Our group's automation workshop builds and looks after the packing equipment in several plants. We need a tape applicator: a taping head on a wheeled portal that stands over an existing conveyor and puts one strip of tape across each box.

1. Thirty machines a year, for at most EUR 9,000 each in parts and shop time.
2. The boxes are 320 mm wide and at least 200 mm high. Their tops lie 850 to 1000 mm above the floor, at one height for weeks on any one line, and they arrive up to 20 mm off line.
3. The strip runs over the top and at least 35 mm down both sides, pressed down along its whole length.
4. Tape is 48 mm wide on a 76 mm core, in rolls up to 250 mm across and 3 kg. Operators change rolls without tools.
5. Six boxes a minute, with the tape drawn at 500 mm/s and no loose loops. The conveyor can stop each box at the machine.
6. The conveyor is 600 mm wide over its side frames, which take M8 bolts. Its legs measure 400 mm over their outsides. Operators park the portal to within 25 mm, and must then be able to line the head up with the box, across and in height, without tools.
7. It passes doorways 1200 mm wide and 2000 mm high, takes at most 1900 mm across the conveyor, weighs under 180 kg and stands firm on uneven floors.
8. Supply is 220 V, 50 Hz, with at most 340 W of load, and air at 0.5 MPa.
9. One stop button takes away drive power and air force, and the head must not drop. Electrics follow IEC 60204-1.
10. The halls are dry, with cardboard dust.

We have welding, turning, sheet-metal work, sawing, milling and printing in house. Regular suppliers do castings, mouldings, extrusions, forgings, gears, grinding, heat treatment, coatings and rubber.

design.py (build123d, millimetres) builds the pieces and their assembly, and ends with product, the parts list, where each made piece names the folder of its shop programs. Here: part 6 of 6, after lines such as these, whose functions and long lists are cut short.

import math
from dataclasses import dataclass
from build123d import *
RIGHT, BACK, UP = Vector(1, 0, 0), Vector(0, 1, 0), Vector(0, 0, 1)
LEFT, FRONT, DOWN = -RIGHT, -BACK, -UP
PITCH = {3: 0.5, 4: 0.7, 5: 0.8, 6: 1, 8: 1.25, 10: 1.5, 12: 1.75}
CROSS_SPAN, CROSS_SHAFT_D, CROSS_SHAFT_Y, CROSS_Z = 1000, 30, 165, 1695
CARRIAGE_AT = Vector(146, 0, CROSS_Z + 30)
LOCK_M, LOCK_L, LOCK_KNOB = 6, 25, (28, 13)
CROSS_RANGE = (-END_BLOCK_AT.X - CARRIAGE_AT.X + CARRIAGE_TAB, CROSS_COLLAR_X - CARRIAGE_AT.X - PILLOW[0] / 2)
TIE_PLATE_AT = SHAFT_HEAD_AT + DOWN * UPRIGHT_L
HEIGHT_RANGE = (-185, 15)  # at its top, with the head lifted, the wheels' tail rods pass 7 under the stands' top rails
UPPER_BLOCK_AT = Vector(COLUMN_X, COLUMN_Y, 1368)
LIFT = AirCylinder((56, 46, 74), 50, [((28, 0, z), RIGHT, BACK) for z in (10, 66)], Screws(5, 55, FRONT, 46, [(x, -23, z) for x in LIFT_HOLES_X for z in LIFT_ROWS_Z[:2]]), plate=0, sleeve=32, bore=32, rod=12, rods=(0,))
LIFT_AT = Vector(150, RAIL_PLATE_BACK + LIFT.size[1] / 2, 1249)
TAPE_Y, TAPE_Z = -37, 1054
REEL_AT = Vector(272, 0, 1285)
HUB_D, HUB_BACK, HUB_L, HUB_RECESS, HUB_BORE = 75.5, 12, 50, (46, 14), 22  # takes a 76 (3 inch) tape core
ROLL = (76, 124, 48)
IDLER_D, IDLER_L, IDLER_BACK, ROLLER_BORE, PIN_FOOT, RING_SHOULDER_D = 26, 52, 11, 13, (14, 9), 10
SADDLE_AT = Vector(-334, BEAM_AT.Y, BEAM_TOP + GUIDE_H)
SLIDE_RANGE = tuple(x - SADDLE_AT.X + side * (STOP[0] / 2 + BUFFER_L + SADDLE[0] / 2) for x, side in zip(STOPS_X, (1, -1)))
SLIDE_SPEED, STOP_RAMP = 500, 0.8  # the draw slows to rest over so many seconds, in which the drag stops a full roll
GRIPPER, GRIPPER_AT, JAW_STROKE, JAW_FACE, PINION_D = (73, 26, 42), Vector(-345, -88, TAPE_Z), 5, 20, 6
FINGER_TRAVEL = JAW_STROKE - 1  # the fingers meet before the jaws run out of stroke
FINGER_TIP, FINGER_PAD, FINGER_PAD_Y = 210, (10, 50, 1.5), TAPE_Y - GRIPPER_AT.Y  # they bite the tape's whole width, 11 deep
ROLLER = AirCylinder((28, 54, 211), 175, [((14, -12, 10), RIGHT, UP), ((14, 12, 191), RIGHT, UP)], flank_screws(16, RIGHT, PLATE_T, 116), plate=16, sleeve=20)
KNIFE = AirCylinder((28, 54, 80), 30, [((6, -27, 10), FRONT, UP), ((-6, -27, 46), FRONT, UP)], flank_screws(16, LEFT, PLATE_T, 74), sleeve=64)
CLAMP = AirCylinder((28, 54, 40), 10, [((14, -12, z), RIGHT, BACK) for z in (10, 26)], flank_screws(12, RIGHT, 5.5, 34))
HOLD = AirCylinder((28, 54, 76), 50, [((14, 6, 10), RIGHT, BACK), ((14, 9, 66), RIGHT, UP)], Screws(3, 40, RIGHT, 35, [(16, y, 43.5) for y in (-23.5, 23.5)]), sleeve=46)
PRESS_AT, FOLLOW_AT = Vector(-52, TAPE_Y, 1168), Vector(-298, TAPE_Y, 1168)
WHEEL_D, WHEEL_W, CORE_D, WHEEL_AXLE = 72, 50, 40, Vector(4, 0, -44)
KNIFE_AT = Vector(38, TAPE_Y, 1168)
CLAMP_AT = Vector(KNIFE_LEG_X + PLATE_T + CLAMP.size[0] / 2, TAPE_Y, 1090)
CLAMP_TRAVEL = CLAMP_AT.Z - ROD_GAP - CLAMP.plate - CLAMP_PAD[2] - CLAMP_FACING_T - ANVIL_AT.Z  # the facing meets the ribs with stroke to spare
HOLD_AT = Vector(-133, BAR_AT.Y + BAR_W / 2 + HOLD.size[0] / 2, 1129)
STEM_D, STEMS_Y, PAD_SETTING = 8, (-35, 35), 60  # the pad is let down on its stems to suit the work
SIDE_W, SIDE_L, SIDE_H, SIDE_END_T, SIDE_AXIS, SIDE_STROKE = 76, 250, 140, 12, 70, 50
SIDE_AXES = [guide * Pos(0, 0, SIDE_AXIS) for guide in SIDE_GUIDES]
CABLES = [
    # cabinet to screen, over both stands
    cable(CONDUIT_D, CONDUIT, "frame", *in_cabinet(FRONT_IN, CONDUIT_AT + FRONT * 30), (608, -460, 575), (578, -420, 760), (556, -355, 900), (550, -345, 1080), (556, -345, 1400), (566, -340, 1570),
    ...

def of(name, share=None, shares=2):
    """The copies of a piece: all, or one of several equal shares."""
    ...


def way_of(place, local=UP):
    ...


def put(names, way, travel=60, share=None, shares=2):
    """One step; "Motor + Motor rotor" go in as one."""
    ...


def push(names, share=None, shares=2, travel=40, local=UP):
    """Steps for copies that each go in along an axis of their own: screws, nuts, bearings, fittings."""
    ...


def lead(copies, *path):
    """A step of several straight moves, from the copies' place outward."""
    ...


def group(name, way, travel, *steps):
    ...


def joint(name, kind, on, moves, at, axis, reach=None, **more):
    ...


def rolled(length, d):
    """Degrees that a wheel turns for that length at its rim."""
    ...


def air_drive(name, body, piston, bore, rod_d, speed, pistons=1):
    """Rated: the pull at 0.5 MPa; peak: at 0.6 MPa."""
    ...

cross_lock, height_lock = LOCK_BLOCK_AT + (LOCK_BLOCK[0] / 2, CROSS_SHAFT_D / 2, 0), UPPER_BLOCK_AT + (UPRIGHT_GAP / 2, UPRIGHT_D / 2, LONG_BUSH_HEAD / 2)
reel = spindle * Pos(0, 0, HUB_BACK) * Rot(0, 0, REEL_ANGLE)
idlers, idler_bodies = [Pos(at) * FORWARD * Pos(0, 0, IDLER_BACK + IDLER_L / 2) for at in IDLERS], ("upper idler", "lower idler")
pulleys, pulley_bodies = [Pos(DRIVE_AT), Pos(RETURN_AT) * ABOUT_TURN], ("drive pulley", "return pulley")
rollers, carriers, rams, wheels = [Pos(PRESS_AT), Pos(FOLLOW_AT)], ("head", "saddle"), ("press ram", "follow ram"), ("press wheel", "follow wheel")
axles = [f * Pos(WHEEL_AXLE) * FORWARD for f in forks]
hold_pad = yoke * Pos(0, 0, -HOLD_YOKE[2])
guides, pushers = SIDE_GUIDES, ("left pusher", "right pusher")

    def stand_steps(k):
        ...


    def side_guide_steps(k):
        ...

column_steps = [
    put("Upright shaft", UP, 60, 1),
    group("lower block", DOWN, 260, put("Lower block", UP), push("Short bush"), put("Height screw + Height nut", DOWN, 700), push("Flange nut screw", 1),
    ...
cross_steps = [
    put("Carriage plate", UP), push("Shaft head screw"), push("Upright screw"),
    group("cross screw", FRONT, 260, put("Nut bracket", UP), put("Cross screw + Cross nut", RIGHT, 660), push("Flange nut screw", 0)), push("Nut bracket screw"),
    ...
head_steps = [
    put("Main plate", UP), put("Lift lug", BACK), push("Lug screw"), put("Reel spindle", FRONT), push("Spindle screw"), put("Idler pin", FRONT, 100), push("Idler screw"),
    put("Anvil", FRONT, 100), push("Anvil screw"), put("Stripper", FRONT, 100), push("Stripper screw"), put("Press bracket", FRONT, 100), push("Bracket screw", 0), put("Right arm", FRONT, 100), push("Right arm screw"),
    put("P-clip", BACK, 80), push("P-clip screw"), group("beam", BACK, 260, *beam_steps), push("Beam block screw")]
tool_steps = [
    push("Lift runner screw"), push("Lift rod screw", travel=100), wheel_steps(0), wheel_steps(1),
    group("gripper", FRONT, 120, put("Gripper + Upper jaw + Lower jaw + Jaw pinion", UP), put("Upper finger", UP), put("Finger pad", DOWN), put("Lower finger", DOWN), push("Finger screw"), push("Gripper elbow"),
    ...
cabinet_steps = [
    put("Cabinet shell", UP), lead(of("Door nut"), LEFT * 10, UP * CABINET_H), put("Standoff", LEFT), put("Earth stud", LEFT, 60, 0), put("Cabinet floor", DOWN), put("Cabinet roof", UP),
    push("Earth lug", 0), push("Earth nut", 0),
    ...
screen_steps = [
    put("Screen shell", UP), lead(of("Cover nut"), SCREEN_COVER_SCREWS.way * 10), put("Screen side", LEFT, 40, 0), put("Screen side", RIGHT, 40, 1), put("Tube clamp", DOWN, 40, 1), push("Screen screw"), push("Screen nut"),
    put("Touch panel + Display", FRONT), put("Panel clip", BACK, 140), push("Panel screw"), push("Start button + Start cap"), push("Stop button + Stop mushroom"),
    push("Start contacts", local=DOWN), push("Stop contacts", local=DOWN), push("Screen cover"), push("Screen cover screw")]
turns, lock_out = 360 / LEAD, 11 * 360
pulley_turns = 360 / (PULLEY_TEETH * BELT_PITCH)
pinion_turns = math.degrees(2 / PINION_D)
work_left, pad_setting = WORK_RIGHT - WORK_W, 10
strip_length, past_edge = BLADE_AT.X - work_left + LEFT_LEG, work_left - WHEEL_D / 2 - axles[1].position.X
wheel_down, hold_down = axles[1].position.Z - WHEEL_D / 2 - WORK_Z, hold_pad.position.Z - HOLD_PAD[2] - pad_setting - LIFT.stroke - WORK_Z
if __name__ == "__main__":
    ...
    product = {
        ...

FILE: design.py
        "joints": [
            joint("handwheel", "hinge", "frame", "cross screw", (0, 0, CROSS_Z), LEFT, [turns * x for x in CROSS_RANGE], after={"cross lock": 180}),
            joint("cross", "slide", "frame", "carriage", CARRIAGE_AT, RIGHT, CROSS_RANGE, holds_by=["Cross lock-1", "Cross shaft-2"]),
            joint("cross lock", "screw", "carriage", "cross lock", cross_lock, BACK, [0, lock_out], pitch=PITCH[LOCK_M], comes_out=True),
            joint("crank", "hinge", "carriage", "height screw", TIE_PLATE_AT, DOWN, [turns * z for z in HEIGHT_RANGE], after={"height lock": 180}, holds_by=["Height nut-1", "Height screw-1"]),
            joint("height", "slide", "carriage", "height slide", UPPER_BLOCK_AT, UP, HEIGHT_RANGE, holds_by=["Height lock-1", "Upright shaft-2"]),
            joint("height lock", "screw", "height slide", "height lock", height_lock, BACK, [0, lock_out], pitch=PITCH[LOCK_M], comes_out=True),
            joint("lift", "slide", "height slide", "head", LIFT_AT, UP, [-LIFT.stroke, 0]),
            joint("reel", "hinge", "head", "reel", reel.position, FRONT, holds_by=["Felt washer-1", "Reel hub-1"]),
            joint("roll change", "slide", "reel", "roll", reel.position, FRONT, [0, HUB_L + 5], comes_out=True, holds_by=["Core spring-1", "Tape roll-1"]),
            *[joint(name, "hinge", "head", name, place.position, FRONT) for name, place in zip(idler_bodies, idlers)],
            joint("slide", "slide", "head", "saddle", SADDLE_AT, RIGHT, SLIDE_RANGE, after={"press": -ROLLER.stroke}),  # the fingers pass under the raised press wheel
            *[joint(name, "hinge", "head", name, place.position, UP) for name, place in zip(pulley_bodies, pulleys)],
            joint("grip", "slide", "saddle", "upper jaw", GRIPPER_AT + RIGHT * GRIPPER[0], DOWN, [0, FINGER_TRAVEL]),
            joint("jaw pinion", "hinge", "saddle", "jaw pinion", GRIPPER_AT + RIGHT * GRIPPER[0], LEFT),
            joint("lower jaw", "slide", "saddle", "lower jaw", GRIPPER_AT + RIGHT * GRIPPER[0], UP, [0, FINGER_TRAVEL]),
            joint("press", "slide", "head", "press ram", PRESS_AT, DOWN, [-ROLLER.stroke, 0]),
            joint("follow", "slide", "saddle", "follow ram", FOLLOW_AT, DOWN, [0, ROLLER.stroke]),
            *[joint(wheel, "hinge", ram, wheel, place.position, FRONT) for wheel, ram, place in zip(wheels, rams, axles)],
            joint("knife", "slide", "head", "knife", KNIFE_AT, DOWN, [0, KNIFE.stroke]),
            joint("clamp", "slide", "head", "clamp", CLAMP_AT, DOWN, [0, CLAMP_TRAVEL]),
            joint("hold", "slide", "head", "hold-down", HOLD_AT, DOWN, [0, HOLD.stroke]),
            joint("pad setting", "slide", "hold-down", "hold pad", hold_pad.position, DOWN, [0, PAD_SETTING], holds_by=["Stem set screw-1", "Hold stem-1"]),  # both stems are clamped alike
            *[joint(name, "slide", "frame", name, place.position, way_of(place, BACK), [0, SIDE_STROKE]) for name, place in zip(pushers, SIDE_AXES)],
        ],
        "stops": [
            {"joint": "cross", "at": CROSS_RANGE[0], "between": ["Nut bracket-1", "End block-2"]},
            {"joint": "cross", "at": CROSS_RANGE[1], "between": ["Pillow block-1", "Cross collar-1"]},
            {"joint": "height", "at": HEIGHT_RANGE[0], "between": ["Short bush-2", "Tie plate-1"]},
            {"joint": "height", "at": HEIGHT_RANGE[1], "between": ["Lower block-1", "Height collar-1"]},
            *[{"joint": "lift", "at": at, "between": ["Lift piston-1", "Lift cylinder-1"]} for at in (-LIFT.stroke, 0)],
            {"joint": "roll change", "at": 0, "between": ["Tape roll-1", "Reel flange-1"]},
            *[{"joint": "slide", "at": at, "between": [f"Buffer-{k + 1}", f"Stop block-{k + 1}"]} for k, at in enumerate(SLIDE_RANGE)],
            {"joint": "pad setting", "at": 0, "between": ["Hold pad-1", "Hold yoke-1"]},
            {"joint": "pad setting", "at": PAD_SETTING, "between": ["Stem stop screw-1", "Hold yoke-1"]},
            {"joint": "clamp", "at": CLAMP_TRAVEL, "between": ["Clamp facing-1", "Anvil-1"]},
        ],
        "bends": [[leaf, "Tape roll-1"] for leaf in of("Core spring")],
        "couples": [
            {"follows": "cross", "drive": "handwheel", "ratio": 1 / turns, "between": ["Cross nut-1", "Cross screw-1"], "unit": True},
            {"follows": "height", "drive": "crank", "ratio": 1 / turns, "between": ["Height nut-1", "Height screw-1"], "unit": True},
            {"follows": "drive pulley", "drive": "slide", "ratio": pulley_turns, "between": ["Pulley-1", "Belt keeper-1"], "belt": "Belt-1"},
            {"follows": "return pulley", "drive": "drive pulley", "between": ["Pulley-2", "Pulley-1"], "belt": "Belt-1"},
            {"follows": "jaw pinion", "drive": "grip", "ratio": pinion_turns, "between": ["Jaw pinion-1", "Upper jaw-1"], "unit": True},
            {"follows": "lower jaw", "drive": "jaw pinion", "ratio": 1 / pinion_turns, "between": ["Lower jaw-1", "Jaw pinion-1"], "unit": True},
        ],
        "drives": [
            {"joint": "slide", "by": ["Motor-1", "Motor rotor-1"], "rated": 75, "peak": 125, "speed": SLIDE_SPEED},  # 1.2 and 2 N m on a pulley of 100 a turn
            {**air_drive("lift", "Lift cylinder-1", "Lift piston-1", LIFT.bore, LIFT.rod, 150), "brake": True},  # its check valve
            air_drive("press", "Roller cylinder-1", "Roller piston-1", ROLLER.bore, ROLLER.rod, 300, 2),
            air_drive("follow", "Roller cylinder-2", "Roller piston-2", ROLLER.bore, ROLLER.rod, 300, 2),
            air_drive("knife", "Knife cylinder-1", "Knife piston-1", KNIFE.bore, KNIFE.rod, 300, 2),
            air_drive("clamp", "Clamp cylinder-1", "Clamp piston-1", CLAMP.bore, CLAMP.rod, 200, 2),
            air_drive("hold", "Hold cylinder-1", "Hold piston-1", HOLD.bore, HOLD.rod, 200, 2),
            {"joint": "grip", "by": ["Gripper-1", "Upper jaw-1"], "rated": 42, "peak": 50, "speed": 50},
            *[air_drive(name, f"Side cylinder-{k + 1}", f"Side piston-{k + 1}", 25, 10, 150) for k, name in enumerate(pushers)],
        ],
        "tools": [{"on": "Reel hub-1", "at": REEL_AT + BACK * TAPE_Y, "payload_kg": 3},
                  {"on": "Lower finger-1", "at": [GRIPPER_AT.X + FINGER_TIP, TAPE_Y, TAPE_Z - FINGER_TRAVEL], "payload_kg": 0.5}],
        "cables": CABLES,
        "order": sum([
            *stand_steps(0),
            # A hoist carries the bridge until the left stand is rolled under it.
            group("bridge", UP, 900, *column_steps, *cross_steps, group("head", FRONT, 340, *head_steps), *tool_steps), push("End screw", 0, travel=80),
            group("left stand", LEFT, 600, *stand_steps(1)), push("End screw", 1, travel=80), put("Handwheel", LEFT), push("Handwheel set screw", travel=60),
            push("Rivet nut", local=DOWN), group("cabinet", RIGHT, 320, *cabinet_steps), push("Cabinet screw"),
            group("door", RIGHT, 60, put("Cabinet door", UP), put("Earth stud", RIGHT, 60, 1), push("Earth lug", 1), push("Earth nut", 1)), push("Door screw"),
            group("valves", UP, 200, put("Valve plate", UP), put("Manifold", UP, 100), push("Manifold screw", travel=80)), push("Valve plate screw", travel=200), put("Regulator + Dump valve", BACK), push("Post screw", 1),
            group("shelf", FRONT, 100, put("Shelf foot", UP), put("Shelf", FRONT), put("Shelf gusset", DOWN, 80)), push("Post screw", 0), put("Shelf bush", DOWN, 12), put("Mains plug", UP),
            put("Tube clamp", UP, 60, 0), push("Shelf screw"), put("Swivel tube", UP), group("screen", UP, 520, *screen_steps), push("Pinch screw"), put("Tape roll", FRONT, 560),
            lead(of("Left card"), UP * 10, RIGHT * 400, FRONT * 800), lead(of("Right card"), UP * 10, LEFT * 400, FRONT * 800), side_guide_steps(0), side_guide_steps(1),
        ], []),
        "show": [
            # set to the work
            {"move": {"cross lock": 180, "height lock": 180, "press": -ROLLER.stroke, "clamp": CLAMP_TRAVEL}, "seconds": 0.6},
            {"move": {"handwheel": 200 * turns, "crank": -40 * turns, "pad setting": pad_setting}, "seconds": 0.8},
            {"move": {"cross lock": 0, "height lock": 0}, "seconds": 0.15},
            # centre the work, fetch the tape's end and draw it out over the work
            {"move": {"slide": SLIDE_RANGE[1], "left pusher": SIDE_STROKE, "right pusher": SIDE_STROKE}, "seconds": 0.45},
            {"move": {"grip": FINGER_TRAVEL}, "seconds": 0.1},
            {"move": {"clamp": 0}, "seconds": 0.1},
            {"move": {"slide": SLIDE_RANGE[1] - strip_length, "reel": rolled(strip_length, ROLL[1]), **dict.fromkeys(idler_bodies, rolled(-strip_length, IDLER_D))},
             "seconds": strip_length / SLIDE_SPEED + STOP_RAMP / 2},
            # lay it on the top, taut and held at both ends; only then cut and let go
            {"move": {"lift": -LIFT.stroke}, "seconds": 0.35},
            {"move": {"hold": hold_down, "clamp": CLAMP_TRAVEL}, "seconds": 0.2},
            {"move": {"knife": KNIFE.stroke}, "seconds": 0.15},
            {"move": {"knife": 0, "grip": 0}, "seconds": 0.15},
            # the press wheel rolls the tail down the right flank
            {"move": {"slide": SLIDE_RANGE[0], "press": 0, "press wheel": rolled(-ROLLER.stroke, WHEEL_D)}, "seconds": 0.6},
            {"move": {"press": -ROLLER.stroke, "press wheel": 0, "hold": 0, "lift": 0}, "seconds": 0.6},
            # the other wheel rolls the top toward the free end, and that down the left flank
            {"move": {"slide": SLIDE_RANGE[1]}, "seconds": 1},
            {"move": {"follow": wheel_down}, "seconds": 0.25},
            {"move": {"slide": past_edge, "follow wheel": rolled(SLIDE_RANGE[1] - past_edge, WHEEL_D)}, "seconds": 0.7},
            {"move": {"follow": ROLLER.stroke, "follow wheel": rolled(SLIDE_RANGE[1] - past_edge + ROLLER.stroke - wheel_down, WHEEL_D)}, "seconds": 0.4},
            {"move": {"follow": 0, "left pusher": 0, "right pusher": 0}, "seconds": 0.6},
        ],
        "spec": {
            "grams": 145000, "volts": 220, "watts": 340,
            "loads": [{"on": "Reel hub-1", "newtons": 30, "way": DOWN}, {"on": "Hold pad-1", "newtons": 240, "way": UP}, {"on": "Anvil-1", "newtons": 240, "way": DOWN},
                      *[{"on": tyre, "newtons": 100, "way": UP} for tyre in of("Tyre")]],
            "flows": [{"of": "air", "bar": 5, "in": at + point + out * 11 + tube * 12, "out": at + point - out * depth, "bore": 1.8}
                      for at, (point, out, tube), depth in ((LIFT_AT, LIFT.ports[0], 15), (FOLLOW_AT, ROLLER.ports[0], 8), (KNIFE_AT, KNIFE.ports[0], 15), (CLAMP_AT, CLAMP.ports[0], 8))],
        },
    }
